**Eight-channel liquid handling workstation with plate gripper**

**Who and why**
- Biology and screening labs that outgrow hand pipettes but have only a bench or cart to spare.
- Dealers install and service it, so worn or failed units must come out with hand tools.
- Premium product: reliability comes before cost.
- 200 a year.

**Liquid work**
- Eight probes, each with its own height and volume, up to 900 µl a stroke.
- Spacing from 9 mm (96-well plates) to 18 mm (tube racks).
- Every tip lands within 1 mm of its well's centre.
- Probes find the liquid surface and can be flushed between samples.

**Deck**
- At least ten places for plates, tip boxes, racks, shaker, wash and tip waste.
- Probes reach all 96 wells of every plate.
- Probes cross the deck in 2 s.
- The gripper carries 0.5 kg, reaches every plate and can set it down either way round.

**Must fit**
- Plates 127.76 × 85.48 mm, wells at 9 mm.
- 1,000 µl tips: 99 mm long, 7.8 mm rim, two sealing rings of 4.74 mm bore; up to 19 N to push on.
- A bought plate shaker whose nest is 156 mm above its base.
- Fluid ports 1/4-28; IEC C14 inlet; nine-pin D sockets.

**Limits**
- 1,100 mm wide with plugs in, 900 deep, 950 high.
- Feet within a 750 × 650 mm cart top.
- 120 kg with the deck loaded.
- 100 to 240 V mains; 500 W.
- Indoor lab, with water splashes.

**Safety**
- The front stays open for loading. Motion stops before a reaching hand can touch a moving part.
- In a power cut no plate or probe drops.

# The design

**Height comes first**

The shaker holds its plate 156 mm above the deck. If the other plates lay on the deck, the probes would need that much extra travel. So I raise them on four-legged positioners to 159 mm, and 202 mm of probe travel does everything. At the bottom, a bare nose is at z = 283, low enough to fetch tips from a box 50 mm high. In the carrying position, a tip ends at z = 391, 7 mm over the tallest tip box and only 2 mm over the tube rack. The drive racks then set the roof: at full rise they reach 851, and the roof's underside is at 855. That makes the machine 857 high. A rib under the roof limits its sag, because the gap is so small.

Twelve places in three columns and four rows fit on the deck in front of the pump wall.

**One bridge, held at the back**

Probes and gripper must cross the whole deck. A bridge on rails at front and rear would be stiffest, but it needs a second beam across the front, and the two must be set parallel. I carry the bridge from the rear only, on two 15 mm profile rails 152 mm apart.

The governing load is pushing on eight tips in the front row, not the weight. At the drives' limit of 40 N each that is 320 N, 494 mm ahead of the rails: 158 N·m, or about 520 N on each of the four ball blocks. The beam must resist this in torsion. A 12 mm plate as tall would have a torsion constant of 215 × 12³/3 = 0.12 × 10⁶ mm⁴. A closed 40 × 215 mm extrusion with 4 mm walls has about 1.9 × 10⁶, and lets the probes rise some 0.3 mm. That does no harm while tips go on, and the load is gone when liquid is moved. The section needs its own extrusion die. Both rail seats are then milled in one set-up, so that they are parallel.

I estimate the bridge with all it carries at 15 kg. The X motor's rated 100 N gives 6.7 m/s², so 608 mm at 500 mm/s takes about 1.3 s. A 24-tooth pulley of 11.46 mm pitch radius turns the 250 N peak into 2.87 N·m, which a key carries: it loads the aluminium hub's flank with some 60 MPa, and usual pulley alloys yield above 200. Rubber buffers of 150 N/mm stop a runaway bridge in about 7 mm.

**Eight probes at nine millimetres**

Pumps on the probes would ride on every axis. Eight bought syringe modules of about 0.8 kg stand in the rear wall instead, and water in thin lines acts as their piston. A 6.5 mm bore and 30 mm stroke give 995 µl. A bypass in each valve lets a purge pump flush the line.

The Z motors are 14 mm across, too wide for a row at 9 mm. They stand at the bridge's rear in two columns, 15 mm apart. Each turns a 4 mm square shaft along the bridge, and a brass pinion slides on it and drives that probe's rack. At 20 N and a 5 mm radius, 470 mm of shaft winds up by less than 0.1 mm at the rack. No motor lead has to follow a probe.

To spread the probes I consider a zigzag of links, but its play adds up from probe to probe. A cam plate with seven straight slots places each acetal carrier directly; the fourth carrier is fixed. The outermost slot moves its carrier 44 mm for 72 mm of cam travel, an angle of 31°. Carriers 8.62 mm thick leave 0.38 mm at the closed pitch. A guide that short would cock, so each carrier has a 35 mm brass bush that passes through its neighbours.

**Taking and dropping tips**

The nose is 4.8 mm, 0.06 over the tip's rings. Its point is 2.6 mm and the tip's mouth 5.8, so it finds a tip up to 1.6 mm off centre. A sleeve slides on each mandrel. In the last 4.5 mm of the rise the carrier holds the sleeve back, and it strips the tip, so no extra actuator is needed. Motor current sets the push and detects collisions. A capacitive board on the pod senses liquid through conductive tips.

**The gripper's own rail**

If the gripper stood behind the probes on their carriage, each would lose part of the deck. Beside them, it could not swing a raised plate past their tips. It gets its own rail and belt on the same bridge. Its fingers run along a plate's long sides, with two sponge pads each, 56 mm apart, so the plate stays level. With about 13 N a finger, 0.5 kg needs a friction of 4.9/26 = 0.19; silicone sponge gives well over that. A self-locking worm holds the grip and a brake holds the lift. The turn axis swings ±185°, so a plate can be reversed, and a pin in an arc keeps the lead from winding up.

**Stopping, wires and water**

Mains stay in the right tower and control in the left. Three energy chains carry the lines to bridge, pod and gripper. Water lines bend above the mains compartment, so a drained pan covers the openings under the bend.

A door would slow loading. An infrared curtain guards the open front: the drives brake at once, and 0.05 s later two contactors in series cut their supply. A red stop button at the left of the front does the same, as the switch at the inlet is too far from the user's hand. It stands on a 4 mm plate on the front bar, because the thin fascia would yield under a blow, and a yellow film, not in the model yet, is to ring it. Once it is released, the drives wait for a new start.

Between the towers, below the pump shelf, a hand could reach in from behind, so a screwed-on panel closes the rear there. The tip bin therefore comes out to the front: with the bridge parked at the left, it is lifted over its splash wall. It is 122 mm deep and passes the pump valves by 9 mm; 10 mm more would catch them.

**Making and servicing 200 a year**

At this volume tooling must stay cheap. Towers are folded steel, covers folded aluminium, bars sawn and drilled in jigs. Bridge and pod plates are milled from ground aluminium plate, since they hold rails and bearings. The large curved fascia is drawn from a 3 mm ABS sheet over one tool, which asks for 3° of draft and generous corners. Rails, motors, pumps, curtain and supply are bought.

Base and deck come first, then towers, pump wall and cross beam. The bridge is hung on its blocks; pod and gripper are built on the bench and slid onto their rails. The square shafts are threaded in from the front, then come the front plate, the two Y belts, covers and hood; the X belt is already on the cross beam. Dowels locate beam and towers, and pins the pod's rail, so a dealer can refit them without a gauge. The eight Z motors come out as one pack with the bridge in place: slacken the couplings, slide the shafts forward, undo two screws, draw the pack 10 mm and lower it.

**Check against the brief**

- Size: met. About 960 mm wide with a data plug in, to which a mains plug adds some 40; 831 deep with the stop button, and 859 high over screw heads.
- Feet: met, 643 × 571 mm over the pads.
- Mass: met. I budget 99 kg, and a tally of the pieces gives about 105.
- Volume a stroke: met, 995 µl.
- Spacing: met, 9 to 20 mm. With the probes spread, the controller shortens the Y travel by up to 33 mm at the front and 44 at the rear.
- Tips within 1 mm: to be tested. I estimate 0.3 mm of stray from the guides; the bridge's flexing comes on top.
- Surface finding: to be tested, and only with conductive tips. Plain tips can't do it, so the buyer has to be asked whether that will do.
- Flushing: met by the bypass.
- Places: met, twelve: nine positioners, the shaker, the tip waste and one left free.
- Every well: met. At the left the probes reach 3.5 mm past the plates' first column. The left rear positioner therefore stands in line with the others; 29 mm further out, they would reach only plate columns 4 to 12 there.
- Crossing in 2 s: met by calculation, 1.3 s.
- Gripper reach and turning: met, with only 1 mm of Y travel left at the rear row. The gripper reaches the right column from its left side only, so a plate that stays in that column must be set down elsewhere in between to be reversed.
- Gripper load of 0.5 kg: met by calculation at rest; the pads' grip is to be tested wet and in hard braking.
- Plates, tips, shaker, ports and sockets: met. The nests measure 128.3 × 86 mm; each probe can push with 40 N, and a tip needs up to 19; the shaker's nest at 156 mm is within reach. Valves, manifold and wash station have 1/4-28 ports, and the side panels a C14 inlet and nine-pin D sockets.
- Power: met by calculation. The supply takes 100 to 240 V and is at least 85% efficient. At its full 500 W at 24 V it could draw 500/0.85 = 588 W, so the controller holds the output to 420 W, which draws 420/0.85 = 494 W at most. That may slow moves made together; the draw at the inlet is to be tested.
- Power cut: not shown yet. The worm keeps a plate gripped, but the lift's brake has no holding force specified: it must be sized for the lift's moving parts with 0.5 kg, then tested. Probes rely on 2 N of friction against 1 N of weight, to be tested.
- Splashes: the pump shelf and the pan over the mains are drained; to be tested.
- Service with hand tools: met; motors, pumps and boards are screwed on.
- Hand safety: missed at the front, which does stay open. The foremost probe comes within 45 mm of the curtain, and a hand at 2 m/s covers that in 23 ms, before the contactors open. Turned to the front at the end of its travel, the gripper would even reach through the curtain, so the controller bars every pose in which the gripper or its plate comes nearer to the curtain than that probe. The contactors' 0.05 s and at least 0.03 s of braking in X let a hand cover 160 mm, but even moved out to the full 900 mm of depth the curtain would stand only 130 mm from the probe. A front door that is locked during motion must replace it, though the front then opens only at rest and loading slows. At the rear the panel below the pump shelf keeps hands out, and the stop button at the front drops both contactors.
- Reliability: not shown. Pinions, bushes, syringe seals and chain cables need an endurance test before release.
- Cost: not costed.

**Open points**

The model below doesn't have these changes yet:
- Front door: it holds up the release. Its hinges, its lock with a switch and the room it opens into have to be worked out, and the buyer has to accept a front that opens only at rest.
- Yellow film: the ring on the fascia around the stop button is still to be drawn.
- Lift brake: its holding force is still to be worked out and specified.

design.py (build123d, millimetres) builds the pieces and their assembly, and ends with product, the parts list, where each made piece names the folder of its shop programs. Its other words: bodies: what moves as one, the first standing still; joins: how the copies of a body hold; joints: a tree, each at 0 in the pose drawn; stops: copies that meet at the end of a range; loops: pins that close a linkage; couples: gears, screws, belts and cables; followers: pushed along until they touch; cables: drawn only; order: each copy with the way it comes from, and how far; show: about six seconds of the product at work; along: threaded on before the wire is fixed; prop: only held or worked on; yearly: how many are made in a year; spec: the ratings, loads, sizes and flows of such a product; drives: what moves each axis; tools: tool points with their payload. Part 1 of 6:

FILE: design.py
"""Benchtop liquid handler with eight probes and a plate gripper."""

import math
from functools import cache

from build123d import *


# ---------------------------------------------------------------- sizes
# Shell. The pieces of one group (shell, bridge, pod, gripper) are built about that group's datum.
HALF, DEPTH, TOP, EAVE = 457, 813, 857, 575
SHEET, BEND_R = 2, 2
BEND = SHEET + BEND_R
SKIN = HALF - SHEET                                   # inside of the side covers
BACK_LEAN = 3                                         # degrees, the hood's back
SEAM_Y = 60                                           # where the fascia meets the roof
SIDE_SEAM, FLUSH_Y, SIDE_FLANGE, SEAM_GAP = [(12, 570), (13.5, 665), (19.5, 755), (28.5, 835), (42, 847)], 28, 22, 0.3   # the sides run up to the fascia's bowed corner
FASCIA_WALL, FASCIA_DRAFT, BOW_R, BOW_Z, BROW_R, CORNER_R = 3, 3, 1900, 585, 22, 10
BAND_HALF, BAND_Y, BAND_LOW, BAND_HIGH, BAND_START, BAND_R = 437, 8, 597, 692, -250, (650, 1620)
NEST_HOLES = ((-330, 586), (330, 586), (400, 670))      # they hold the fascia while it is trimmed
STOP_AT, STOP_PLATE, STOP_D, STOP_WAY = (-335, 14, 638), 4, 22, 34      # the stop button stands on the front bar and looks out through the fascia
LAMP_X, LAMP_Z, LAMP_SIZE, LAMP_R, LENS_Y = 337, 768, (80, 15), 3, (9.5, 19.5)
ARM_X, ARM_Z, ARM_Y, SIDE_RETURN = (443, SKIN), (577, 622), (22, 805), 13
SIDE_SCREW_Y, SIDE_SCREW_Z = (121, 334, 547, 760), 606
FRONT_BAR_Y, FRONT_BAR_Z, CLEAT_Y, CLEAT_X = (23, 63), (578, 590), BAND_Y + FASCIA_WALL, (-390, -130, 130, 390)
RIB_HALF, RIB_Y, RIB_DEPTH = 433, (634, 646), 20       # the rib leaves the roof about 1.3 of sag, of the 3.7 over the raised racks
TAPE_HALF, TAPE_Y, TAPE = 430, (26, 56), 0.4
# Base
BASE_X, BASE_Y, BASE_Z, BAR = 316, (60, 810), (52, 102), 25
DECK_TOP = 110
CROSS_Y, FOOT_Y, BOLT_Z = (72.5, 440, 735), (255, 790), (64, 90)
FOOT_X = BASE_X - BAR / 2
SPARE_HOLE_Y, SPARE_HOLE_Z = range(185, 426, 60), 65  # for devices that take a tray's place
# Dowels are pressed into one piece and slip into the other. The second of a pair lies in a slot, which takes up the scatter of their spacing
DOWEL, DECK_PIN, PRESS, SLIP, SLOT_RUN, SHEET_SLIP = (6, 16), (4, 12), -0.02, 0.02, 2, 0.1
TOWER_DOWELS, CAP_DOWEL_Y, BEAM_DOWEL_X, BEAM_BOLT_X, BEAM_DOWEL_IN = ((650, 77), (790, 94)), 55, 366.5, (345, 388, 428), 8
RAIL_HALF, RAIL_CAP, CURTAIN_Y, CURTAIN_Z = 449, 6, (30, 52), (88, 106)
TRAY_FLOOR, TRAY_RIM, TRAY_R, TRAY_Y, TRAY_SLOT_Y = 45, 87, 10, (63, 636), (100, 220, 340, 480)
SHIELD, SHIELD_Y, SHIELD_FOOT, SHIELD_TOP, SHIELD_LAP = 6, (63, 620), 68, 600, (375, 479)
SILL_Z, SILL_HOLE_Z, SILL_HOLE = 79, 65, 3.2
SHIELD_PANES = ((63, 215), (220, 338), (343, 461), (466, 618))
# Towers and pump wall
WALL_Y, TOWER_BACK, TOWER_Z, FLOOR_Z, PLATE = 637, 811, (50, 577), 119, 12
TOWER_MID = (WALL_Y + TOWER_BACK) / 2
ARCH_R, ARCH_Y, ARCH_FOOT, ARCH = 100, 631, 365, 10
PANEL_X, PANEL_Y, PANEL_Z, PANEL_WINDOW = 443, 720, 177, (106, 78)
FAN_AT, FAN_HOLES, UNION_Y, UNION_Z = (395, 480), 50, (733, 686), 152
EARTH_AT, CABLE_WAY, PURGE_WAY, CURTAIN_WAY, WAY_D = (380, 672), (783, 535), (724, 160), (-345, 80), (26, 12)
PAN_X, PAN_Y, PAN, PAN_WALL, PAN_DRAFT, PAN_DRAIN, PAN_HOLE = (292, 442), (699.5, 810.5), 14, 2, 5, (305, 765), 8      # the drip pan over the mains
PAN_Z = TOWER_Z[1] + 0.1                              # it lies on a film of sealant
EARTH_STUDS = [((HALF, 770, 260), -1), ((PANEL_X, 750, 170), -1), ((BASE_X, 690, 200), 1)]      # cover, panel and tower
CONTACTOR_Y, CONTACTOR_Z, CONTACTOR, SAFETY_AT, SAFETY = (670, 720), 228, (54, 45, 58), (780, 205), (90, 22.5, 100)
DSUB_WINDOW, DSUB_JACKS, JACK_POST, JACK_THREAD = (11.4, 20), (-12.5, 12.5), (4.75, 4.8), (2.85, 0.635)      # IEC 60807-3 shell size 1, with 4-40 UNC screw locks
SHELF_Z, PUMP_X = 380, [-140 + 59 * i for i in range(8)]
LOW_PANEL_Z, HOSE_WAYS = (104, 380), ((-180, 134), (20, 114), (-290, 200), (300, 200))      # the lower rear panel, and the water hoses' holes in it
VALVE_Z, SYRINGE_Y, STROKE, PLUNGER_Z, PLUNGER_UP = 509, 614, 30, 410, 24
STRIP_Z, SHELF_DRAIN = (SHELF_Z, 392.5), (-110.5, 725, SHELF_Z)
PORT_ANGLE = 35
VALVE_FILL = 180 - PORT_ANGLE                         # at 0 the syringe is open to the probe, here to the manifold
VALVE_BYPASS = -90 - PORT_ANGLE / 2                   # and here the manifold to the probe
MANIFOLD_AT, MANIFOLD, PORT_Y = (-238, 700, SHELF_Z + SHEET), (25, 60, 25), (-12, -2, 8, 18)
PURGE_AT = (-200, 735, DECK_TOP)
# Deck. Nests and wells follow ANSI/SLAS 1 and 4.
COLUMNS, ROWS = (-212, 0, 212), [165 + 118 * i for i in range(4)]
LABWARE, NEST, NEST_R, WELL = (127.76, 85.48), (128.3, 86), 1.6, 9      # the nests take the standard's sharpest corner
STAND, STAND_BASE, LEG, LEG_D, LEG_AT, NEST_Z, GUIDE, LEAD_IN = (146, 100), 6, 146, 10, (67, 44), 7, 16, 3
LEG_STUD, LEG_THREAD, RELIEF, FINGER_GAP = 8, 8, (3.8, 1.5), 96        # M5 studs end in a relief
STANDS = [(COLUMNS[c], ROWS[r]) for c, r in ((0, 1), (0, 2), (1, 0), (1, 1), (1, 2), (2, 0), (2, 1), (2, 2), (0, 3))]
SPARE_PLACES = [(COLUMNS[c], ROWS[r]) for c, r in ((0, 0), (1, 3))]
THUMB_AT, DECK_PIN_AT = ((-46, -40), (46, 40)), ((46, -40), (-46, 40))
SHAKER_AT, SHAKER_EARS = (-200, ROWS[0], DECK_TOP), ((-84, -36), (84, 36))
WASH_DRAIN, WASH_PORT, TUBE_RACK = (20, 0, 0), (-5, -LABWARE[1] / 2, 36), 120
WASTE_AT, WASTE, NOTCH_X, NOTCH = (COLUMNS[2], 468, DECK_TOP), (126, 140, 273), 30, (24, 108)
BIN, BIN_Y, BIN_WALL, BIN_SKIRT = (118, 122, 163), 66, 1.5, 3           # 2.1 litres; a box of 96 tips fills just over half of it. Lifted out, it passes the valves by 9
SEAT_Z = DECK_TOP + STAND_BASE + LEG + NEST_Z
# X axis. Rails have the hole patterns of EG 15 and MGN 12
BEAM_HALF, BEAM_Y, BEAM_Z, BEAM_WALL = 441, (659, 699), (577, 792), 4
X_RAIL_Z, X_BELT_Z, X_PULLEY, X_RANGE = (604, 756), 680, 409.5, (-178, 430)
PULLEY_R, BELT, BELT_W, BELT_OFF, IDLER_OFF = 11.1, 1.5, 9, 12.5, 8.5
BELT_PITCH, PULLEY_TEETH = 3, 24
PITCH_R = PULLEY_TEETH * BELT_PITCH / (2 * math.pi)
KEY, KEY_SEAT, KEY_Z, KEYWAY, PULLEY_SCREW_Z = (2, 16), 2.8, 9.5, 5, 3.5      # DIN 6885 A; at peak torque the hub's flank bears 57 MPa
RIM_D, RIM, IDLER_Z, IDLER_SEAT = 26, 1, (2.5, 14.5), (16.02, 13.5)
RAIL_SEAT, RAIL_SHOULDER, SEAT_RELIEF = 15, (2, 4), 1  # both seats and the lower rail's shoulder are milled in one set-up, and left bare
SUNK = 1                                              # screws into the 12 mm blocks are sunk, as their threads are only 3.5 deep
# Buffers are struck end on. At full speed and peak force those of X give 7 and those of Y 3; 8.5 and 4 are free behind them
X_BUFFER, X_STOP, X_STOP_Z, X_BUFFER_Y, X_LUG = (20, 15), (38, 20, 20), 716, -11.5, 22
Y_BUFFER, Y_STOP, Y_BUFFER_Z, ARM = (15, 10), (12, 30, 25), 17, 25
# Energy chains as (width, height, bend radius)
X_CHAIN, Y_CHAIN, CHAIN_END, CHAIN_FLOOR, CHAIN_HOLES = (33, 20, 70), (18, 15, 45), 24, 2, (-6, 6)
X_CHAIN_Y, X_CHAIN_FIXED, X_TRAY_X, X_TRAY_Z, X_ARM_X = 725, 15, (-10, 350), 668, -26
Y_CHAIN_X, Y_CHAIN_FIXED, Y_CHAIN_MOVING, CHAIN_BAR_X, CHAIN_BAR_Z = (-59.5, -80.5), 332, 4, (-90, -50), (669, 675)
X_ARM_Z, Y_ARM_Z = X_TRAY_Z + 2 * X_CHAIN[2], CHAIN_BAR_Z[1] + 2 * Y_CHAIN[2]
# Slotted optical switches give X, both Y axes and the lift their zero, to 0.03. A flag stays in its slot from there to the end of the travel
SENSOR, SENSOR_BODY, SENSOR_BASE, SENSOR_SLOT, SENSOR_HOLES, SENSOR_Y, GRIP_SENSOR_Y = (25, 7, 9), 13, 2, (5, 2.5), (-9.5, 9.5), 599, 602
X_SENSOR, Y_SENSOR_Z, GRIP_SENSOR_Z, LIFT_SENSOR = (-380, 647), 718, X_RAIL_Z[1], (61.5, 790)
FLAG, FLAG_FOOT, FLAG_SHEET, FLAG_HOLES, FLAG_VANE, X_FLAG_VANE, FLAG_AT = 16, 12, 1, ((7.5, -4), (7.5, 4)), 9.5, 20.5, (-115, 82, 82, 713)
# Bridge
PROBE_X = -87
CARRIAGE_X, CARRIAGE_Y, CARRIAGE_Z = (-175, 87), (623, 635), (583, 792)
X_BLOCK_X, X_CLAMP_X, X_CLAMP_Z = (-138, 47), (-83, -43), 646
FRONT_Y, LEFT_X, LEFT_Z, RIGHT_X, RIGHT_Z = (32, 40), (-175, -163), 700, (41, 53), 625
POD_RAIL_Z, GRIP_RAIL_Z, Y_RAIL, Y_RAIL_MID = 655, 735, 550, 327
# Dowels and two pins under the pod's rail keep the pinions within 0.3 of the Z motors' axes; the couplings take 0.2 of that, and the pinions' play the rest.
CARRIAGE_DOWEL, CARRIAGE_DOWEL_IN, BEAM_PIN_Z, RAIL_PIN, RAIL_PIN_OUT, END_DOWEL, END_DOWEL_Z = (4, 12), 6, 675, (3, 8), 2.5, (3, 10), 702
# The Z motors come out as a pack, with the bridge at the left: slacken the couplings, slide the shafts 16 forward, undo two screws from the front, draw it 10 and lower it.
Z_BRACKET_X, Z_BRACKET_Z, Z_LEG, Z_WEB, Z_BRACKET_SCREW_Z, Z_DOWEL_Z, Z_NOTCH, Z_PACK_DRAW = (-28, 18), (594, 656), (-28, -18), 3, (601, 649), (613, 637), (17.5, 658), 10
Y_DRIVE_X, Y_MOTOR_Y, Y_IDLER_Y = (71, -68), 600, 64.5
Y_PLATE_Z = CARRIAGE_Z[1] + 6
Y_BELT_Z = Y_PLATE_Z + BELT_OFF
SERVO_Y, SERVO_Z, SERVO_BOARD, SERVO_HOLES = (150, 265, 380, 495), 732, (104, 92), (47, 41)
# Pod
POD_Y, Y_RANGE, POD_X, POD_BLOCK_Y = 227, (-110, 290), (22, 28), (-35, 55)
PITCH, PITCH_OPEN, FIXED = 9, 20, 3
PROBE_Y = [PITCH * (i - FIXED) for i in range(8)]
SPAN_SHARE = [(i - FIXED) * (PITCH_OPEN - PITCH) for i in range(8)]
MOVING = [i for i in range(8) if i != FIXED]
CARRIER_HALF, CARRIER_Y, CARRIER_Z, LID, CARRIER_MID, ANCHOR_Z = 21, (-2.52, 4.1), (594, 778), 2, 1, 638.5
# Each carrier rides in a bush four pitches long on one of the last four shafts, close to its cam pin, so that it can't cock.
# The first shaft, 62 to 106 higher, keeps it from turning. With the rack's play a nose strays 0.3 at most, and finds a tip within 1.6.
GUIDE_AT, GUIDE_D, END_Y, END_Z, END = [(-13, z) for z in (770, 664, 676, 696, 708)], 6, (-65, 87), (657, 778), 6
GUIDE_BORE, GUIDE_SEAT, END_SCREW_Z, BUSH_D, BUSH, BUSH_SEAT, BUSH_TIGHT = 6.02, 4, (686, 750), 7.8, 4 * PITCH - 1, (9, 5.1), 0.06
SLIDE_PLAY, PIN_HOLE = 0.04, 1.98
# The span cam is a plate with a fan of straight slots, 31 degrees from its travel at most. Each slot places one carrier, so no play adds up.
SPAN_TRAVEL, CAM_X, CAM_Z, CAM_TOP, CAM_PIN, CAM_SLOT, CAM_BLOCK_Z = 72, (-29, -25), 686, 779, (3, 8), 3.03, 752.5
FOLLOWER, FOLLOWER_Z, FOLLOWER_SCREW_Z = (3, 6.2), (634, 727), (638.5, 722)
SPAN_X, SPAN_RAIL, SPAN_RAIL_Z, SPAN_RAIL_HOLES = (-48, -42), 120, 716.5, range(-50, 51, 25)
SPAN_AT, SPAN_BRACKET_Z, SPAN_NUT_Z, SPAN_LEAD = (-37, -32), (680, 686), (762, 777), 2
MODULE, PINION_TEETH, SPINDLE_TEETH, TURN_TEETH, BACKLASH = 0.5, 20, 36, 44, 0.05
TOOTH, PINION_R = math.pi * MODULE, MODULE * PINION_TEETH / 2
RACK, FIRST_GAP, RACK_GAPS, STOP_PIN_Z, Z_RANGE = (6, 5), 545, 161, 793, (-147, 55)
RACK_Z = (536, FIRST_GAP + (RACK_GAPS - 1) * TOOTH)
# The rack's turned end is pressed into the block, in line with the mandrel, and its flats into the block's slot. The blocks' ends stray 0.16 each, with 0.8 between them.
SPIGOT, SPIGOT_TIGHT = (4.5, 7), 0.03
SHAFT_AT = [(7.5 * (-1) ** i, 603 + 15 * (i // 2)) for i in range(8)]
SQUARE, JOURNAL, SHAFT_END, SHAFT_Y, COUPLING_Y, Z_MOTOR_Y = 4, (2.98, 20), (4.97, 6), (36, 566), (561.5, 575.5), 581
PINION_FACE, PINION_HUB, PINION_SQUARE, SQUARE_MOUTH, SHAFT_POINT = 4.9, (7.5, 1.5), 4.08, 6.2, (3, 1.5)
COUPLING, COUPLING_D, COUPLING_BORES, COUPLING_HUB = COUPLING_Y[1] - COUPLING_Y[0], 12, (5, 3), 4.5
DRAG_D, DRAG_BORE, DRAG_WASHER, DRAG_SPIGOT, DRAG_SPRING = 10, 3.1, 1, (6.8, 1), (7, 1.5)      # the wave spring presses with 14 N: 2 N of drag on a probe of 1 N
BLOCK_X, BLOCK_Z, BLOCK_W, BLOCK_LEAD_IN, PORT_Z, BLOCK_SCREW_X = (-8, 24), (509, 539), 8.2, 0.8, 523.5, 14
MANDREL_D, MANDREL_BORE, MANDREL, STUD, PILOT, NOSE, NOSE_POINT = 5.9, 2, 78.5, 8.5, 2.5, (4.8, 25), (2.6, 3.5)
# The tip's thin socket grips the nose only by two sealing rings, 0.06 tight: 11 to 19 N put it on or strip it.
TIP, TIP_SOCKET, TIP_RIM, TIP_MOUTH, TIP_RINGS, TIP_RING, TIP_TIGHT = 99, 10, 7.8, 5.8, (93, 96), 0.3, 0.06
TIP_CONE, TIP_BORES, TIP_WALL, SAMPLE = 17, (0.6, 4, 5), 0.25, 57
TAG, SEAL_GAP, CORE = 0.5, 0.8, 4.2                   # an O-ring of 1 mm cord lies between the mandrel's end and the floor of its core hole
SHOULDER_Z, SEAL_DEPTH = BLOCK_Z[0] - TAG, STUD + PILOT - TAG + SEAL_GAP
# Sleeve and collar slide on the mandrel. A tip is pushed on until it holds the collar against the mandrel's shoulder, which is its seat.
SLEEVE_D, SLEEVE_BORE, SLEEVE, SLEEVE_FLANGE, COLLAR_BORE, COLLAR, COLLAR_SPIGOT = 8, 6, 57, (16, 4), 4.9, 11, (6.06, 4)
# In the last 4.5 of the rise the carrier holds the ejector pin back, and the sleeve strips the tip
EJECTOR, EJECTOR_HEAD, EJECTOR_X, EJECTOR_PLAY, EJECTOR_HOLE, STRIP = (2, 38), (4, 2), -5.6, 0.1, 1.97, 4.5
EJECTOR_Z, CARRY = BLOCK_Z[1] + STRIP - EJECTOR[1], Z_RANGE[1] - STRIP - 0.5
SLEEVE_Z, SLEEVE_RANGE = SHOULDER_Z - MANDREL + TIP_SOCKET + COLLAR, (RACK_Z[0] + EJECTOR_HEAD[1] - BLOCK_Z[1] - STRIP, 0)
# Gripper
GRIP_AT, GRIP_Y_RANGE, LIFT_RANGE, JAW_RANGE = (-189, 356), (-236, 164), (-130, 80), (-8.5, 4)
SLED_X, SLED_BLOCK_Y, LIFT_BLOCK_Z, LIFT_RAIL_Y, LIFT_RAIL_Z = (-48, -42), (-38, 52), 603.5, 37, (499, 757)
COLUMN_X, COLUMN_Y, COLUMN_TOP = (-29, -17), (18, 62), 757
LIFT_AT, LIFT_NUT_Z, LIFT_LEAD, BRACKET = (-9, 84), (735, 755), 4, 8
LIFT_FOOT_Z, LIFT_HEAD_Z = LIFT_NUT_Z[0] + LIFT_RANGE[0] - BRACKET, LIFT_NUT_Z[1] + LIFT_RANGE[1]
WRIST_X, WRIST_Y, WRIST_Z, COVER_TOP = (-33, 14), (-18, 62), (470, 486), 586
TURN_MOTOR_X, TURN_PLATE_Z = -MODULE * (SPINDLE_TEETH + TURN_TEETH) / 2, (498, 502)
# The turn pinion makes less than a turn, so a pin in it, running in an arc in the wrist, stops the head at both ends: the lead can't be wound up.
TURN_RANGE, TURN_PIN, TURN_PIN_R, TURN_GROOVE, TURN_PHASE = (-185, 185), (3, 8), 7.5, (4, 3.5), 180 + 180 / TURN_TEETH
SPINDLE_D, SPINDLE_BORE, SPINDLE_NECK, SPINDLE_FLANGE, SPINDLE_Z = 9.98, 6.5, 12, (26, 4), (-2, 30, 57)
GEAR_NOSE, GEAR_Z, GEAR_HUBS, GEAR_HUB, GEAR_BORES = 12, (WRIST_Z[1] + 1, WRIST_Z[1] + 5), (16, 11), 6, (10, 4.02)
GRIP_FACE, GRIP_HUB, GRIP_BORE, JAW_GAPS, SPINDLE_PILOT, SPINDLE_FLAT = 5.5, (8.5, 5), 3.02, 21, 11.95, (4.5, 6)
WRIST_SEAT, LIFT_SEAT, SHAFT_SEAT = (19.02, 5), (9.02, 4), (7.02, 3)
HEAD_Z, HEAD_LID, HEAD_HALF, GRIP_PINION_Y = (420, 436), 4, 40.5, 26
HEAD_TOP = HEAD_Z[1] + HEAD_LID
JAW_X, JAW_Y, JAW_Z, JAW_PIN_X, FINGER = (-22, 49), (-12.5, -4.5), (424, 435.9), 14, 4
# Each finger sits on its jaw's foot on two spring pins 17 apart, which leave no play and bear 530 N each when the lift pushes hardest; one screw holds it on.
JAW_FOOT, JAW_FILLET, FINGER_PIN, FINGER_Z, ISLAND = 6, 3, (3, 10), 430, 68
GRIP_POINT, PAD, PAD_SIZE, PAD_APART = (86, 401.5), 3, (12, 9), 56       # two soft pads a finger share the grip, one on each side of the plate's middle
# Boards
CONTROL_BOARD, CONTROL_HOLES, CONTROL_Z = (120, 140), (55, 65), 345
LEVEL_BOARD, LEVEL_HOLES, LEVEL_Z = (84, 44), (38, 0), 805
LAMP_BOARD, LAMP_HOLES = (84, 24), (35, 0)
BOARD, SPACER = 1.6, 6
CONTROL_PLUGS = {"24 V in": (-38, 60), "X amplifier": (47, 46), "bridge": (47, 16), "pump bus": (47, -14), "deck devices": (47, -43), "purge pump": (29, 18),
                 "contactors": (0, 60), "brake contacts": (36, 63), "safety relay": (-28, 2), "computer": (-36, -60), "X home sensor": (-8, -60), "lamp board": (18, -60), "left fan": (-53, -42), "right fan": (-53, -52)}
MOTOR_PLUGS, BUS_PLUGS, LEVEL_PLUG = [(x, -36) for x in (-30, -10, 10, 30)], ((-43, 20), (43, 20)), (42, -8)
LEVEL_PLUGS, LAMP_PLUG, BRAKE_CHANNEL = ((-18, -17.5), (14, -17.5)), (22, -7), 2

# ISO metric screws: pitch, clearance hole, head of ISO 4762, head of ISO 7380, hexagon socket
METRIC = {2: (0.4, 2.4, 3.8, 3.5, 1.5), 2.5: (0.45, 2.9, 4.5, 4.7, 2), 3: (0.5, 3.4, 5.5, 5.7, 2.5), 4: (0.7, 4.5, 7, 7.6, 3),
          5: (0.8, 5.5, 8.5, 9.5, 4), 6: (1, 6.6, 10, 10.5, 5), 10: (1.5, 11, 16, 17.5, 8)}
UNF_PORT = (6.35, 0.907)                              # 1/4-28 flat-bottom fluid port
CAP, BUTTON, FLAT, GRUB = "ISO4762", "ISO7380", "ISO10642", "ISO4026"
RIGHT, LEFT, REAR, FRONT, UP, DOWN = (1, 0, 0), (-1, 0, 0), (0, 1, 0), (0, -1, 0), (0, 0, 1), (0, 0, -1)
ADD, CUT = Mode.ADD, Mode.SUBTRACT
ON_AXIS = (Align.CENTER, Align.CENTER, Align.MIN)


# ---------------------------------------------------------------- features, used inside BuildPart
def mid(span):
    return (span[0] + span[1]) / 2


def about(centre, size):
    return centre - size / 2, centre + size / 2


def corners(u, v):
    return [(a * u, b * v) for a in (-1, 1) for b in (-1, 1)]


def block(x, y, z, mode=ADD):
    with Locations((mid(x), mid(y), mid(z))):
        Box(abs(x[1] - x[0]), abs(y[1] - y[0]), abs(z[1] - z[0]), mode=mode)


def rods(points, way, d, length, mode=ADD):
    with Locations(*[Plane(p, z_dir=way).location for p in points]):
        Cylinder(d / 2, length, align=ON_AXIS, mode=mode)


def drill(points, way, d, depth):
    rods(points, way, d, depth, CUT)


def tapped(points, way, d, depth, pitch=None):
    """A thread, and its core hole two pitches deeper."""
    pitch = pitch or METRIC[d][0]
    drill(points, way, d, depth)
    drill(points, way, round(d - pitch, 2 if d < 3 else 1), depth + 2 * pitch)


def sink(points, way, d):
    """A countersink or lead-in of 90 degrees."""
    with Locations(*[Plane(p, z_dir=way).location for p in points]):
        Cone(d / 2, 0.3, d / 2 - 0.3, align=ON_AXIS, mode=CUT)


def across(axis, at):
    """The sketch plane across an axis; its coordinates are the other two, in the order x, y, z."""
    return {"x": Plane.YZ.offset(at), "y": Plane.XZ.offset(-at), "z": Plane.XY.offset(at)}[axis]


def push(sketch, axis, span, mode=ADD):
    extrude(across(axis, span[0]) * sketch, span[1] - span[0], dir={"x": RIGHT, "y": REAR, "z": UP}[axis], mode=mode)


def outline(points):
    """A polygon; a third number rounds that corner."""
    with BuildSketch(mode=Mode.PRIVATE) as s:
        Polygon(*[p[:2] for p in points], align=None)
        for u, v, r in [p for p in points if len(p) == 3]:
            fillet(s.vertices().sort_by_distance((u, v, 0))[0], r)
    return s.sketch


def slab(axis, span, points, mode=ADD):
    push(outline(points), axis, span, mode)


def pads(axis, span, centres, size, r=None, mode=ADD):
    """Rounded rectangles; without r, slots with round ends."""
    with BuildSketch(mode=Mode.PRIVATE) as s:
        with Locations(*centres):
            RectangleRounded(*size, r) if r else SlotOverall(max(size), min(size), rotation=90 * (size[1] > size[0]))
    push(s.sketch, axis, span, mode)


def windows(axis, span, centres, size, r=None):
    pads(axis, span, centres, size, r, CUT)


def slot(axis, span, centre, way, width):
    """The slot for the second dowel of a pair, along the line between them."""
    with BuildSketch(mode=Mode.PRIVATE) as s:
        SlotCenterPoint(centre, Vector(centre) + Vector(way).normalized() * SLOT_RUN / 2, width)
    push(s.sketch, axis, span, CUT)


def turned(profile):
    """A body of revolution about z, from (diameter, z) corners."""
    revolve(Plane.XZ * outline([(d / 2, z) for d, z in profile]), Axis.Z)


def stud_profile(shoulder, length):
    """An M5 stud with its relief and chamfer."""
    floor, width = RELIEF
    return [(floor, shoulder), (floor, shoulder + width), (5, shoulder + width), (5, shoulder + length - 0.6), (floor, shoulder + length)]


def flange(a, b, out, up, length, t=SHEET, r=BEND_R):
    """A bend and its leg; a to b is the outer corner, out runs along the sheet toward it, up along the leg."""
    outer, k = r + t, 1 - math.sqrt(0.5)
    with BuildSketch(Plane(a, x_dir=out, z_dir=Vector(out).cross(Vector(up))), mode=Mode.PRIVATE) as s:
        with BuildLine():
            ThreePointArc((-outer, 0), (-outer * k, outer * k), (0, outer))
            Polyline((0, outer), (0, length), (-t, length), (-t, outer))
            ThreePointArc((-t, outer), (-t - r * k, t + r * k), (-outer, t))
            Line((-outer, t), (-outer, 0))
        make_face()
    run = Vector(b) - Vector(a)
    extrude(s.sketch, run.length, dir=run.normalized())


def gear(teeth, span):
    """Involute teeth of 20 degrees, one of them on +x."""
    pitch = MODULE * teeth / 2
    base, root, tip = pitch * math.cos(math.radians(20)), pitch - 1.25 * MODULE, pitch + MODULE
    involute = lambda r: math.tan(a := math.acos(min(base / r, 1))) - a
    flank = [(r, (TOOTH / 2 - BACKLASH) / (2 * pitch) + involute(pitch) - involute(r)) for r in (root, pitch - 0.3, pitch, tip)]
    spot = lambda r, a: (r * math.cos(a), r * math.sin(a))
    turns = [2 * math.pi * k / teeth for k in range(teeth)]
    slab("z", span, [spot(r, t + s * a) for t in turns for s in (-1, 1) for r, a in flank[::-s]])


def rack_gaps(line, start, count):
    """Outline of the gaps of a rack, as (height, along); the first gap's middle is at start."""
    slope, half = math.tan(math.radians(20)), (TOOTH + BACKLASH) / 4
    gap = [(line + h, s * (half + slope * h)) for s in (-1, 1) for h in (-1.25 * MODULE, MODULE + 0.1)[::s]]
    teeth = [(h, start + k * TOOTH + v) for k in range(count) for h, v in gap]
    return teeth + [(line + 2, teeth[-1][1]), (line + 2, teeth[0][1])]


def flipped(shape):
    return mirror(shape, Plane.YZ)


def frame(origin, z_dir, x_dir=None):
    return Plane(origin, x_dir=x_dir, z_dir=z_dir).location


def back(way):
    return tuple(-v for v in way)


# ---------------------------------------------------------------- datums and the places of repeated pieces
BRIDGE, POD, GRIPPER, WASTE_PLACE = Pos(PROBE_X, 0, 0), Pos(PROBE_X, POD_Y, 0), Pos(*GRIP_AT, 0), Pos(WASTE_AT)
HALF_TURN = Rot(0, 0, 180)
BACK = Pos(0, DEPTH, EAVE) * Rot(BACK_LEAN, 0, 0)                                 # the hood's back, from its lower edge
BACK_HEIGHT = (TOP - SHEET - EAVE) / math.cos(math.radians(BACK_LEAN))
CARRIERS = [POD * Pos(0, y, 0) for y in PROBE_Y]
PUMPS = [Pos(x, 0, 0) for x in PUMP_X]
STAND_AT = [Pos(x, y, DECK_TOP) for x, y in STANDS]
IDLERS = [frame((X_PULLEY, BEAM_Y[0] - 4, X_BELT_Z), FRONT), *[BRIDGE * Pos(x, Y_IDLER_Y, Y_BELT_Z - IDLER_OFF) for x in Y_DRIVE_X]]
PULLEYS = [frame((-X_PULLEY, BEAM_Y[0], X_BELT_Z), FRONT, RIGHT), *[BRIDGE * Pos(x, Y_MOTOR_Y, Y_PLATE_Z) for x in Y_DRIVE_X]]
BELT_OUT = PULLEY_R + BELT
CLAMPS = [frame((PROBE_X + mid(X_CLAMP_X), BEAM_Y[0] - BELT_OFF, X_BELT_Z - PULLEY_R), UP, REAR),
          frame((PROBE_X + Y_DRIVE_X[0] - PULLEY_R, POD_Y, Y_BELT_Z), RIGHT, UP),
          frame((PROBE_X + Y_DRIVE_X[1] - PULLEY_R, GRIP_AT[1], Y_BELT_Z), RIGHT, UP)]
SERVO_AT = [BRIDGE * frame((RIGHT_X[1] + SPACER, y, SERVO_Z), RIGHT, REAR) for y in SERVO_Y]
CONTROL_AT = frame((-BASE_X - SHEET - SPACER, TOWER_MID + 14, CONTROL_Z), LEFT, FRONT)
LEVEL_AT = POD * frame((POD_X[0] - SPACER, 0, LEVEL_Z), LEFT, REAR)
LAMP_AT = frame((LAMP_X, LENS_Y[1] + SPACER + BOARD, LAMP_Z), FRONT, RIGHT)
JAWS = [GRIPPER * Pos(0, GRIP_PINION_Y, 0) * Rot(0, 0, a) for a in (0, 180)]
GRIP_PINION = GRIPPER * Pos(0, GRIP_PINION_Y, JAW_Z[0] + 1) * Rot(0, 0, 90)
TURN_PINION = GRIPPER * Pos(TURN_MOTOR_X, 0, 0) * Rot(0, 0, TURN_PHASE)
FOLLOWERS = [CARRIERS[i] * Pos(-CARRIER_HALF, CARRIER_MID, 0) for i in MOVING]
X_CHAIN_ENDS = [Pos(X_CHAIN_FIXED, X_CHAIN_Y, X_TRAY_Z), BRIDGE * Pos(X_ARM_X, X_CHAIN_Y, X_ARM_Z)]
Y_CHAIN_ENDS = [BRIDGE * Pos(x, y, z) * Rot(0, 0, 90) for x, moving in zip(Y_CHAIN_X, (POD_Y, GRIP_AT[1]))
                for y, z in ((Y_CHAIN_FIXED, CHAIN_BAR_Z[1]), (moving + Y_CHAIN_MOVING, Y_ARM_Z))]
CABLE_CLAMPS = [POD * frame((POD_X[1], 13, 715), RIGHT, UP), GRIPPER * frame((COLUMN_X[1], 28, 610), RIGHT, UP)]


def shaft_frame(i, y):
    """A place on Z shaft i, turned so that a tooth of its pinion stands in a gap of the rack; two teeth more turn the coupling's screws outward and down."""
    x, z = SHAFT_AT[i]
    angle = ((FIRST_GAP - z + TOOTH / 2) % TOOTH - TOOTH / 2 + 2 * TOOTH) / PINION_R
    return frame((PROBE_X + x, y, z), REAR, (-math.copysign(math.cos(angle), x), 0, math.sin(angle)))


X_STOPS = [Pos(PROBE_X + x + r + s * X_BUFFER[1], BEAM_Y[0], X_STOP_Z) * Rot(0, 90 - 90 * s, 0) for x, r, s in zip(X_CLAMP_X, X_RANGE, (-1, 1))]
Y_STOPS = [BRIDGE * Pos(mid(x), y + r + s * (ARM / 2 + Y_BUFFER[1]), CARRIAGE_Z[1]) * Rot(0, 0, 90 - 90 * s)
           for x, y, limits in ((RIGHT_X, POD_Y, Y_RANGE), (LEFT_X, GRIP_AT[1], GRIP_Y_RANGE)) for r, s in zip(limits, (-1, 1))]
X_RAIL_HOLES, Y_RAIL_HOLES, LIFT_RAIL_HOLES = range(-420, 421, 60), range(-250, 251, 25), range(-112, 114, 25)
SENSORS = [frame((X_SENSOR[0], BEAM_Y[0], X_SENSOR[1]), FRONT, UP), BRIDGE * frame((RIGHT_X[0], SENSOR_Y, Y_SENSOR_Z), LEFT, UP),
           BRIDGE * frame((LEFT_X[1], GRIP_SENSOR_Y, GRIP_SENSOR_Z), RIGHT, UP), GRIPPER * frame((SLED_X[1], *LIFT_SENSOR), RIGHT, REAR)]
FLAGS = [BRIDGE * frame((FLAG_AT[0], CARRIAGE_Y[1], X_SENSOR[1]), REAR, UP), POD * frame((POD_X[1], FLAG_AT[1], Y_SENSOR_Z), RIGHT, UP),
         GRIPPER * frame((SLED_X[0], FLAG_AT[2], GRIP_SENSOR_Z), LEFT, UP), GRIPPER * frame((COLUMN_X[0], LIFT_SENSOR[0], FLAG_AT[3]), LEFT, FRONT)]
END_PLATE_Y = [y + s * END / 2 for y, s in zip(END_Y, (-1, 1))]
ROOF_NUTS = [(445, y, TOP - SHEET - SHEET) for y in (90, 425, 760)]
BACK_NUTS = [(BACK * Pos(445, -SHEET, z)).position for z in (80, 240)]
BACK_IN = tuple((Rot(BACK_LEAN, 0, 0) * Pos(FRONT)).position)
STUDS = [(HALF, 590, 566), (HALF, 622, 566)]


def both(points, way):
    """Points and their way on the right, and the same mirrored on the left."""
    return [((s * p[0], p[1], p[2]), (s * way[0], way[1], way[2])) for s in (1, -1) for p in map(tuple, points)]


AT = {
    "Cross bar": [Pos(0, y, 0) for y in CROSS_Y],
    "Foot": [Pos(s * FOOT_X, y, 0) for s in (1, -1) for y in FOOT_Y],
    "Foot nut": [Pos(s * FOOT_X, y, BASE_Z[0] - 5) for s in (1, -1) for y in FOOT_Y],
    "Tower cap": [Pos(0, TOWER_MID, TOWER_Z[1] - PLATE) * Rot(0, 0, a) for a in (0, 180)],
    "Tower floor": [Pos(0, TOWER_MID, FLOOR_Z) * Rot(0, 0, a) for a in (0, 180)],
    "Arch": [Pos(x, 0, 0) for x in (SKIN - ARCH, -SKIN)],
    "Tower dowel": [frame(p, w) for p, w in both([(BASE_X + SHEET + 1, y, z) for y, z in TOWER_DOWELS], LEFT)],
    "Cap dowel": [frame(p, w) for p, w in both([(BASE_X, TOWER_MID + y, TOWER_Z[1] - PLATE / 2) for y in about(0, 2 * CAP_DOWEL_Y)], RIGHT)],
    "Beam dowel": [frame(p, w) for p, w in both([(BEAM_DOWEL_X, mid(BEAM_Y), BEAM_Z[0] + BEAM_DOWEL_IN)], DOWN)],
    "Deck pin": [p * Pos(x, y, STAND_BASE - 1 - DECK_PIN[1]) for p in STAND_AT for x, y in DECK_PIN_AT],
    "Contactor": [Pos(-BASE_X - SHEET, y, CONTACTOR_Z) for y in CONTACTOR_Y],
    "Cover stud": [frame(p, w) for p, w in both(STUDS, LEFT)],
    "Cover nut": [frame(p, w) * Pos(0, 0, SHEET + ARCH) for p, w in both(STUDS, LEFT)],
    "Panel frame": [Pos(x, PANEL_Y, PANEL_Z) for x in (PANEL_X, -SKIN)],
    "Data socket": [frame((-PANEL_X, y, 192), LEFT, UP) for y in (730, 682)],
    "Air union": [frame((-PANEL_X, y, UNION_Z), LEFT) for y in UNION_Y],
    "Union nut": [frame((SHEET - PANEL_X, y, UNION_Z), RIGHT) for y in UNION_Y],
    "Large grommet": [frame((s * BASE_X, *CABLE_WAY), (s, 0, 0)) for s in (1, -1)],
    "Small grommet": [frame((-BASE_X, *PURGE_WAY), LEFT), frame((CURTAIN_WAY[0], WALL_Y, CURTAIN_WAY[1]), REAR)],
    "Fan": [frame((s * FAN_AT[0], TOWER_BACK - SHEET, FAN_AT[1]), FRONT, RIGHT) for s in (1, -1)],
    "Hood nut": [frame(p, w) for p, w in both(ROOF_NUTS, DOWN) + both(BACK_NUTS, BACK_IN)],
    "Cable clip": [frame((s * SKIN, y, z), (-s, 0, 0), (0, s, 0)) for s in (1, -1) for y, z in ((600, 668), (328, 661))],
    "Upper shield": [Pos(x, 0, 0) for x in (-ARM_X[0], ARM_X[0] - SHIELD)],
    **{name: [Pos(x, mid(SHIELD_PANES[i]), 0) for x in (-ARM_X[0] - SHIELD, ARM_X[0]) for i in panes] for name, panes in (("Wide shield", (0, 3)), ("Narrow shield", (1, 2)))},
    **{name: [frame(p, (s, 0, 0), (0, -s, 0)) * Pos(0, 0, z) for p, s in EARTH_STUDS] for name, z in (("Earth stud", 0), ("Bonding lug", SHEET), ("Earth nut", SHEET + 1))},
    "Standoff": [CONTROL_AT * Pos(x, y, -SPACER - SHEET) for x, y in corners(*CONTROL_HOLES)],
    "Fascia cleat": [Pos(x, CLEAT_Y, mid(FRONT_BAR_Z)) for x in CLEAT_X],
    **{name: PUMPS for name in ("Pump", "Pump arm", "Valve", "Valve plug", "Syringe barrel", "Plunger")},
    "Plunger screw": [p * frame((0, SYRINGE_Y - 3, PLUNGER_Z), FRONT) for p in PUMPS],
    "Fitting": [Pos(MANIFOLD_AT) * f for f in [frame((0, y, MANIFOLD[2]), UP) for y in PORT_Y]
                + [frame((MANIFOLD[0] / 2, y, MANIFOLD[2] / 2), RIGHT) for y in PORT_Y] + [frame((0, MANIFOLD[1] / 2, MANIFOLD[2] / 2), REAR)]],
    "Stand base": STAND_AT,
    "Stand leg": [p * Pos(x, y, STAND_BASE) for p in STAND_AT for x, y in corners(*LEG_AT)],
    "Stand top": [p * Pos(0, 0, STAND_BASE + LEG) for p in STAND_AT],
    "Thumb screw": [p * Pos(x, y, STAND_BASE) for p, spots in [(p, THUMB_AT) for p in STAND_AT] + [(Pos(SHAKER_AT), SHAKER_EARS)] for x, y in spots],
    "Microplate": [Pos(SHAKER_AT) * Pos(0, 0, 156), Pos(*STANDS[2], SEAT_Z)],
    "Tube": [Pos(*STANDS[1], SEAT_Z + 4) * Pos(28 * i - 42, 26 * j - 26, 0) for i in range(4) for j in range(3)],
    "X rail": [frame((0, BEAM_Y[0], z), FRONT, RIGHT) for z in X_RAIL_Z],
    "X block": [frame((PROBE_X + x, BEAM_Y[0], z), FRONT, RIGHT) for z in X_RAIL_Z for x in X_BLOCK_X],
    "Pulley": PULLEYS,
    "Pulley key": [p * frame((KEY_SEAT, 0, KEY_Z), RIGHT, UP) for p in PULLEYS],
    **{name: IDLERS for name in ("Idler", "Idler spacer")},
    **{name: [p * Pos(0, 0, z) for p in IDLERS for z in (3.5, 8.5)] for name in ("Idler inner ring", "Idler outer ring")},
    "Clamp plate": CLAMPS,
    "X stop": X_STOPS,
    "X buffer": [p * frame((0, X_BUFFER_Y, 0), LEFT) for p in X_STOPS],
    "Y stop": Y_STOPS,
    "Buffer": [p * frame((0, 0, Y_BUFFER_Z), FRONT) for p in Y_STOPS],
    "X chain end": X_CHAIN_ENDS,
    "Y chain end": Y_CHAIN_ENDS,
    "Cable clamp": CABLE_CLAMPS,
    "Home sensor": SENSORS,
    "Home flag": FLAGS[1:],
    "Carriage dowel": [BRIDGE * frame((x, CARRIAGE_Y[0] + CARRIAGE_DOWEL_IN, z), FRONT) for x, z in [(mid(RIGHT_X), BEAM_PIN_Z)] + [(mid(Z_LEG), z) for z in Z_DOWEL_Z]],
    "Rail pin": [BRIDGE * frame((RIGHT_X[0] - RAIL_PIN_OUT, y, POD_RAIL_Z - 6 - RAIL_PIN[0] / 2), RIGHT) for y in about(Y_RAIL_MID, 450)],
    "End plate dowel": [POD * frame((POD_X[1], y, END_DOWEL_Z), LEFT) for y in END_PLATE_Y],
    "Y rail": [BRIDGE * frame((RIGHT_X[0], Y_RAIL_MID, POD_RAIL_Z), LEFT, REAR), BRIDGE * frame((LEFT_X[1], Y_RAIL_MID, GRIP_RAIL_Z), RIGHT, REAR)],
    "Slide block": [POD * frame((RIGHT_X[0], y, POD_RAIL_Z), LEFT, REAR) for y in POD_BLOCK_Y]
                   + [GRIPPER * frame((SLED_X[0] - 13, y, GRIP_RAIL_Z), RIGHT, REAR) for y in SLED_BLOCK_Y]
                   + [GRIPPER * frame((COLUMN_X[0], LIFT_RAIL_Y, LIFT_BLOCK_Z), LEFT, UP), POD * frame((SPAN_X[1], CARRIER_MID, CAM_BLOCK_Z), RIGHT, UP)],
    **{name: PULLEYS[1:] for name in ("Y motor plate", "Y motor", "Y motor shaft")},
    "Y idler plate": IDLERS[1:],
    "Y belt": [BRIDGE * frame((x, (Y_MOTOR_Y + Y_IDLER_Y) / 2, Y_BELT_Z), UP, REAR) for x in Y_DRIVE_X],
    "Servo board": SERVO_AT,
    "Board spacer": [p * Pos(x, y, -SPACER) for p, holes in [(p, SERVO_HOLES) for p in SERVO_AT] + [(LEVEL_AT, LEVEL_HOLES)]
                     for x, y in sorted(set(corners(*holes)))] + [LAMP_AT * Pos(x, 0, BOARD) for x in (-LAMP_HOLES[0], LAMP_HOLES[0])],
    "Z motor": [BRIDGE * frame((x, Z_MOTOR_Y, z), FRONT, UP) for x, z in SHAFT_AT],
    "Z motor shaft": [shaft_frame(i, Z_MOTOR_Y) for i in range(8)],
    "Coupling": [shaft_frame(i, COUPLING_Y[0]) for i in range(8)],
    **{name: [BRIDGE * frame((x, COUPLING_Y[1] + y, z), REAR) for x, z in SHAFT_AT] for name, y in (("Drag washer", 0), ("Drag spring", DRAG_WASHER))},
    "Z shaft": [shaft_frame(i, SHAFT_Y[0]) for i in range(8)],
    **{name: [shaft_frame(i, FRONT_Y[1] - 3) for i in range(8)] for name in ("Shaft inner ring", "Shaft outer ring")},
    "Z pinion": [shaft_frame(i, POD_Y + y) for i, y in enumerate(PROBE_Y)],
    "Guide shaft": [POD * frame((x, END_Y[0] - GUIDE_SEAT, z), REAR) for x, z in GUIDE_AT],
    **{name: [CARRIERS[i] * frame((GUIDE_AT[1 + i % 4][0], 0, GUIDE_AT[1 + i % 4][1]), REAR if i % 4 < 2 else FRONT) for i in members]
       for name, members in (("End bush", (0, 3, 4, 7)), ("Middle bush", (1, 2, 5, 6)))},
    **{name: CARRIERS for name in ("Carrier", "Carrier lid", "Probe block")},
    "Rack": [p * Rot(0, 0, 180 * (i % 2)) for i, p in enumerate(CARRIERS)],
    "Stop pin": [p * frame((0, 2, STOP_PIN_Z), FRONT) for p in CARRIERS],
    "Follower": FOLLOWERS,
    "Cam pin": [p * frame((0, 0, CAM_Z), LEFT) for p in FOLLOWERS],
    **{name: [p * Pos(0, 0, SHOULDER_Z + z) for p in CARRIERS] for name, z in (
        ("Mandrel seal", STUD + PILOT + SEAL_GAP / 2), ("Sense tag", 0), ("Mandrel", -MANDREL), ("Collar", TIP_SOCKET - MANDREL),
        ("Tip", TIP_SOCKET - MANDREL - TIP), ("Sample", TIP_SOCKET - MANDREL - TIP))},
    "Sleeve": [p * Pos(0, 0, SLEEVE_Z) for p in CARRIERS],
    "Ejector pin": [p * Pos(EJECTOR_X, 0, EJECTOR_Z) for p in CARRIERS],
    "Probe fitting": [p * frame((BLOCK_X[1], 0, PORT_Z), RIGHT) for p in CARRIERS],
    **{name: [GRIPPER * Pos(0, 0, z) for z in (WRIST_Z[0], WRIST_Z[1] - WRIST_SEAT[1])] for name in ("Spindle inner ring", "Spindle outer ring")},
    "Turn spacer": [GRIPPER * Pos(TURN_MOTOR_X, y, WRIST_Z[1]) for y in (-14.5, 14.5)],
    "Jaw": JAWS,
    "Jaw pin": [p * Pos(JAW_PIN_X, mid(JAW_Y), HEAD_TOP - 8.5) for p in JAWS],
    "Finger pin": [p * frame((JAW_X[1] + FINGER, s * mid(JAW_Y), FINGER_Z), LEFT) for p in JAWS for s in (1, -1)],
    "Finger": [GRIPPER * Pos(x, 0, 0) for x in (JAW_X[1], -JAW_X[1] - FINGER)],
    "Finger pad": [GRIPPER * Pos(x, y, GRIP_POINT[1]) for x in (JAW_X[1] - PAD, -JAW_X[1]) for y in about(GRIP_POINT[0], PAD_APART)],
}

# ---------------------------------------------------------------- screws
# Set screws, and all screws of the bridge, pod and gripper, go in with thread locker.
SCREWS = {}


def pattern(name, standard, d, length, grip, points, way=None, on=(Location(),)):
    """A set of screws. Points lie on the face under the heads, in the frames "on"; grip is what a screw passes before its thread."""
    seats = [(p, way) for p in points] if way else points
    SCREWS[name] = (standard, d, length, grip, [(Vector(p), Vector(w)) for p, w in seats])
    AT[name] = [f * frame(p, back(w)) for f in on for p, w in seats]


def by_way(name):
    seats = SCREWS[name][4]
    return [([p for p, w in seats if w == way], way) for way in [w for i, (_, w) in enumerate(seats) if w not in [v for _, v in seats[:i]]]]


def clear(*names, sunk=0):
    """Clearance holes."""
    for name in names:
        standard, d, _, grip, _ = SCREWS[name]
        for points, way in by_way(name):
            mouths = [p - way * sunk for p in points]
            drill(mouths, way, METRIC[d][1], grip + sunk)
            if standard == FLAT:
                sink(mouths, way, 2.24 * d + 2 * sunk)


def tap(*names):
    """Tapped holes, from where the grip ends."""
    for name in names:
        _, d, length, grip, _ = SCREWS[name]
        for points, way in by_way(name):
            tapped([p + way * grip for p in points], way, d, length - grip + (2 if d > 3 else 1))


def threads(name, shift=(0, 0, 0), count=None):
    """The tapped holes of a bought piece, for its entry in the product."""
    _, d, length, grip, seats = SCREWS[name]
    return [thread(False, d, p + w * grip - Vector(shift), p + w * (length + (2 if d > 3 else 1)) - Vector(shift)) for p, w in seats[:count]]

def thread(male, d, a, b, pitch=None):
    return {"male": male, "d": d, "pitch": pitch or METRIC[d][0], "from": list(a), "to": list(b)}


def ring(r, count, z, start=0):
    return [(r * math.cos(a), r * math.sin(a), z) for a in [math.radians(start + 360 * k / count) for k in range(count)]]


INNER = BASE_X + SHEET                                # inside of the towers' inner walls
CAP_Z, FLOOR_MID = TOWER_Z[1] - PLATE / 2, FLOOR_Z + PLATE / 2
HEADER_IN = (0, math.sin(math.radians(FASCIA_DRAFT)), -math.cos(math.radians(FASCIA_DRAFT)))
HEADER_Z = TOP - 10 * math.tan(math.radians(FASCIA_DRAFT))
PANE_SCREW_Y = [y + s * 22 for pane in SHIELD_PANES for y, s in zip(pane, (1, -1))]
# base
pattern("Cross bar screw", FLAT, 6, 40, BAR, both([(BASE_X, y, z) for y in CROSS_Y for z in BOLT_Z], LEFT))
pattern("Deck screw", FLAT, 5, 16, DECK_TOP - BASE_Z[1], [(s * FOOT_X, y, DECK_TOP) for s in (1, -1) for y in (100, 330, 560, 705)], DOWN)
pattern("Front rail screw", CAP, 5, 30, BAR, [(x, BASE_Y[0] + BAR, 72) for x in (-250, 0, 250)], FRONT)
pattern("Rail cap screw", BUTTON, 4, 12, 6, both([(RAIL_HALF - 7, BASE_Y[0], 72)], FRONT))
pattern("Curtain screw", BUTTON, 4, 16, BASE_Y[0] - CURTAIN_Y[1], both([(390, BASE_Y[0], mid(CURTAIN_Z))], FRONT))
pattern("Tray screw", BUTTON, 4, 10, SHEET, both([(INNER, y, 91) for y in (140, 385, 595)], LEFT))
pattern("Purge pump screw", CAP, 4, 8, 2, [(PURGE_AT[0] + x, PURGE_AT[1] + 28, DECK_TOP + 2) for x in (-76, 76)], DOWN)
# towers
pattern("Tower bolt", CAP, 6, 16, SHEET, both([(INNER, y, z) for y in (662, 766) for z in BOLT_Z], LEFT))
pattern("Tower plate screw", BUTTON, 5, 12, SHEET, [seat for z in (CAP_Z, FLOOR_MID) for seat in both([(BASE_X, TOWER_MID + y, z) for y in (-30, 30)], RIGHT)
                                                    + both([(415, WALL_Y, z)], REAR) + both([(415, TOWER_BACK, z)], FRONT)])
pattern("Arch screw", CAP, 4, 12, SHEET, both([(SKIN - ARCH / 2, WALL_Y + SHEET, z) for z in (528, 550)], FRONT))
pattern("Cover screw", BUTTON, 4, 8, SHEET, both([(443, DEPTH, z) for z in (80, 310, 545)], FRONT))
pattern("Panel screw", CAP, 4, 10, SHEET, both([(428, TOWER_MID + y, FLOOR_Z + PLATE + SHEET) for y in (-44, 44)], DOWN))
pattern("Earth screw", CAP, 4, 10, 1, [(*EARTH_AT, FLOOR_Z + PLATE + 1)], DOWN)
pattern("Frame screw", BUTTON, 3, 10, SHEET, both([(PANEL_X - SHEET, PANEL_Y + y, PANEL_Z + 45) for y in (-40, 40)], RIGHT))
pattern("Contactor screw", BUTTON, 4, 8, SHEET, [(SHEET, y, z) for y, z in ((-17, -24), (17, 24))], LEFT, AT["Contactor"])
pattern("Safety relay screw", BUTTON, 4, 8, SHEET, [(-BASE_X, SAFETY_AT[0], z) for z in about(SAFETY_AT[1], 80)], LEFT)
pattern("Inlet screw", FLAT, 3, 8, 3, [(PANEL_X + 3, PANEL_Y + y, PANEL_Z) for y in (-20, 20)], LEFT)
pattern("Fan screw", BUTTON, 4, 10, SHEET, [(v, v, -SHEET) for v in about(0, FAN_HOLES)], UP, AT["Fan"])
pattern("Supply screw", BUTTON, 4, 6, SHEET, [(BASE_X, y, z) for y in (690, 765) for z in (300, 470)], RIGHT)
pattern("Amplifier screw", CAP, 4, 8, 3, [(-INNER - 3, y, 470) for y in (682, 794)], RIGHT)
pattern("Control screw", CAP, 3, 6, BOARD, [(x, y, BOARD) for x, y in corners(*CONTROL_HOLES)], DOWN, [CONTROL_AT])
pattern("Wall screw", BUTTON, 4, 8, SHEET, both([(INNER, WALL_Y + 18, z) for z in (405, 545)], LEFT))
pattern("Wall face screw", BUTTON, 4, 8, SHEET, both([(302, WALL_Y, 568)], REAR))
pattern("Pump screw", BUTTON, 3, 8, SHEET, [(0, y, SHELF_Z) for y in (660, 735)], UP, PUMPS)
pattern("Manifold screw", BUTTON, 4, 10, SHEET, [(x, -24, -SHEET) for x in (-6, 6)], UP, [Pos(MANIFOLD_AT)])
pattern("Rear panel screw", BUTTON, 4, 8, SHEET, both([(331, DEPTH, z) for z in (400, 550)], FRONT))
pattern("Lower panel screw", BUTTON, 4, 8, SHEET, both([(331, DEPTH, z) for z in (160, 340)], FRONT))
# hood and shields
pattern("Arm bolt", CAP, 6, 25, PLATE, both([(mid(ARM_X), TOWER_MID + y, TOWER_Z[1] - PLATE) for y in (-62, 62)], UP))
pattern("Front bar screw", FLAT, 4, 20, PLATE, both([(SKIN, y, mid(FRONT_BAR_Z)) for y in (32, 48)], LEFT))
pattern("Stop bracket screw", BUTTON, 4, 10, STOP_PLATE, [(STOP_AT[0] + x, 34, FRONT_BAR_Z[1] + STOP_PLATE) for x in (-15, 15)], DOWN)
pattern("Side screw", BUTTON, 4, 10, SHEET, both([(HALF, y, SIDE_SCREW_Z) for y in SIDE_SCREW_Y], LEFT))
pattern("Roof screw", BUTTON, 4, 8, SHEET, both([(x, y, TOP) for x, y, _ in ROOF_NUTS], DOWN))
pattern("Back screw", BUTTON, 4, 8, SHEET, both([(445, SHEET, z) for z in (80, 240)], FRONT), on=[BACK])
pattern("Header screw", BUTTON, 4, 8, SHEET, [(x, SEAM_Y + 14, TOP) for x in (-380, 0, 380)], DOWN)
pattern("Rib screw", BUTTON, 4, 10, SHEET, [(x, mid(RIB_Y), TOP) for x in (-420, -140, 140, 420)], DOWN)
pattern("Brow screw", FLAT, 3, 8, FASCIA_WALL, [(x, SEAM_Y - 10, HEADER_Z) for x in (-380, 0, 380)], HEADER_IN)
pattern("Fascia screw", CAP, 4, 50, FRONT_BAR_Y[1] - FRONT_BAR_Y[0], [(x, FRONT_BAR_Y[1], mid(FRONT_BAR_Z)) for x in CLEAT_X], FRONT)
pattern("Lamp screw", CAP, 3, 14, SPACER + BOARD, [(x, 0, 0) for x in (-LAMP_HOLES[0], LAMP_HOLES[0])], UP, [LAMP_AT])
pattern("Hanger screw", BUTTON, 4, 14, SHIELD, both([(ARM_X[0] - SHIELD, y, 588) for y in (105, 270, 435, 565)], RIGHT))
pattern("Lap screw", BUTTON, 3, 12, SHIELD, both([(ARM_X[0] + SHIELD, y, z) for y in PANE_SCREW_Y for z in (SHIELD_LAP[0] + 9, SHIELD_LAP[1] - 9)], LEFT))
pattern("Sill screw", BUTTON, 3, 8, SHEET, both([(ARM_X[0] + SHIELD + SHEET, y, SILL_Z) for y in PANE_SCREW_Y], LEFT))
pattern("Leg screw", FLAT, 4, 12, STAND_BASE, [(x, y, 0) for x, y in corners(*LEG_AT)], UP, STAND_AT)
pattern("Waste screw", BUTTON, 4, 10, SHEET, [(x, BIN_Y + y, SHEET) for x, y in corners(48, 52)], DOWN, [WASTE_PLACE])
# X axis
pattern("Beam bolt", CAP, 6, 20, PLATE, both([(x, mid(BEAM_Y), TOWER_Z[1] - PLATE) for x in BEAM_BOLT_X], UP))
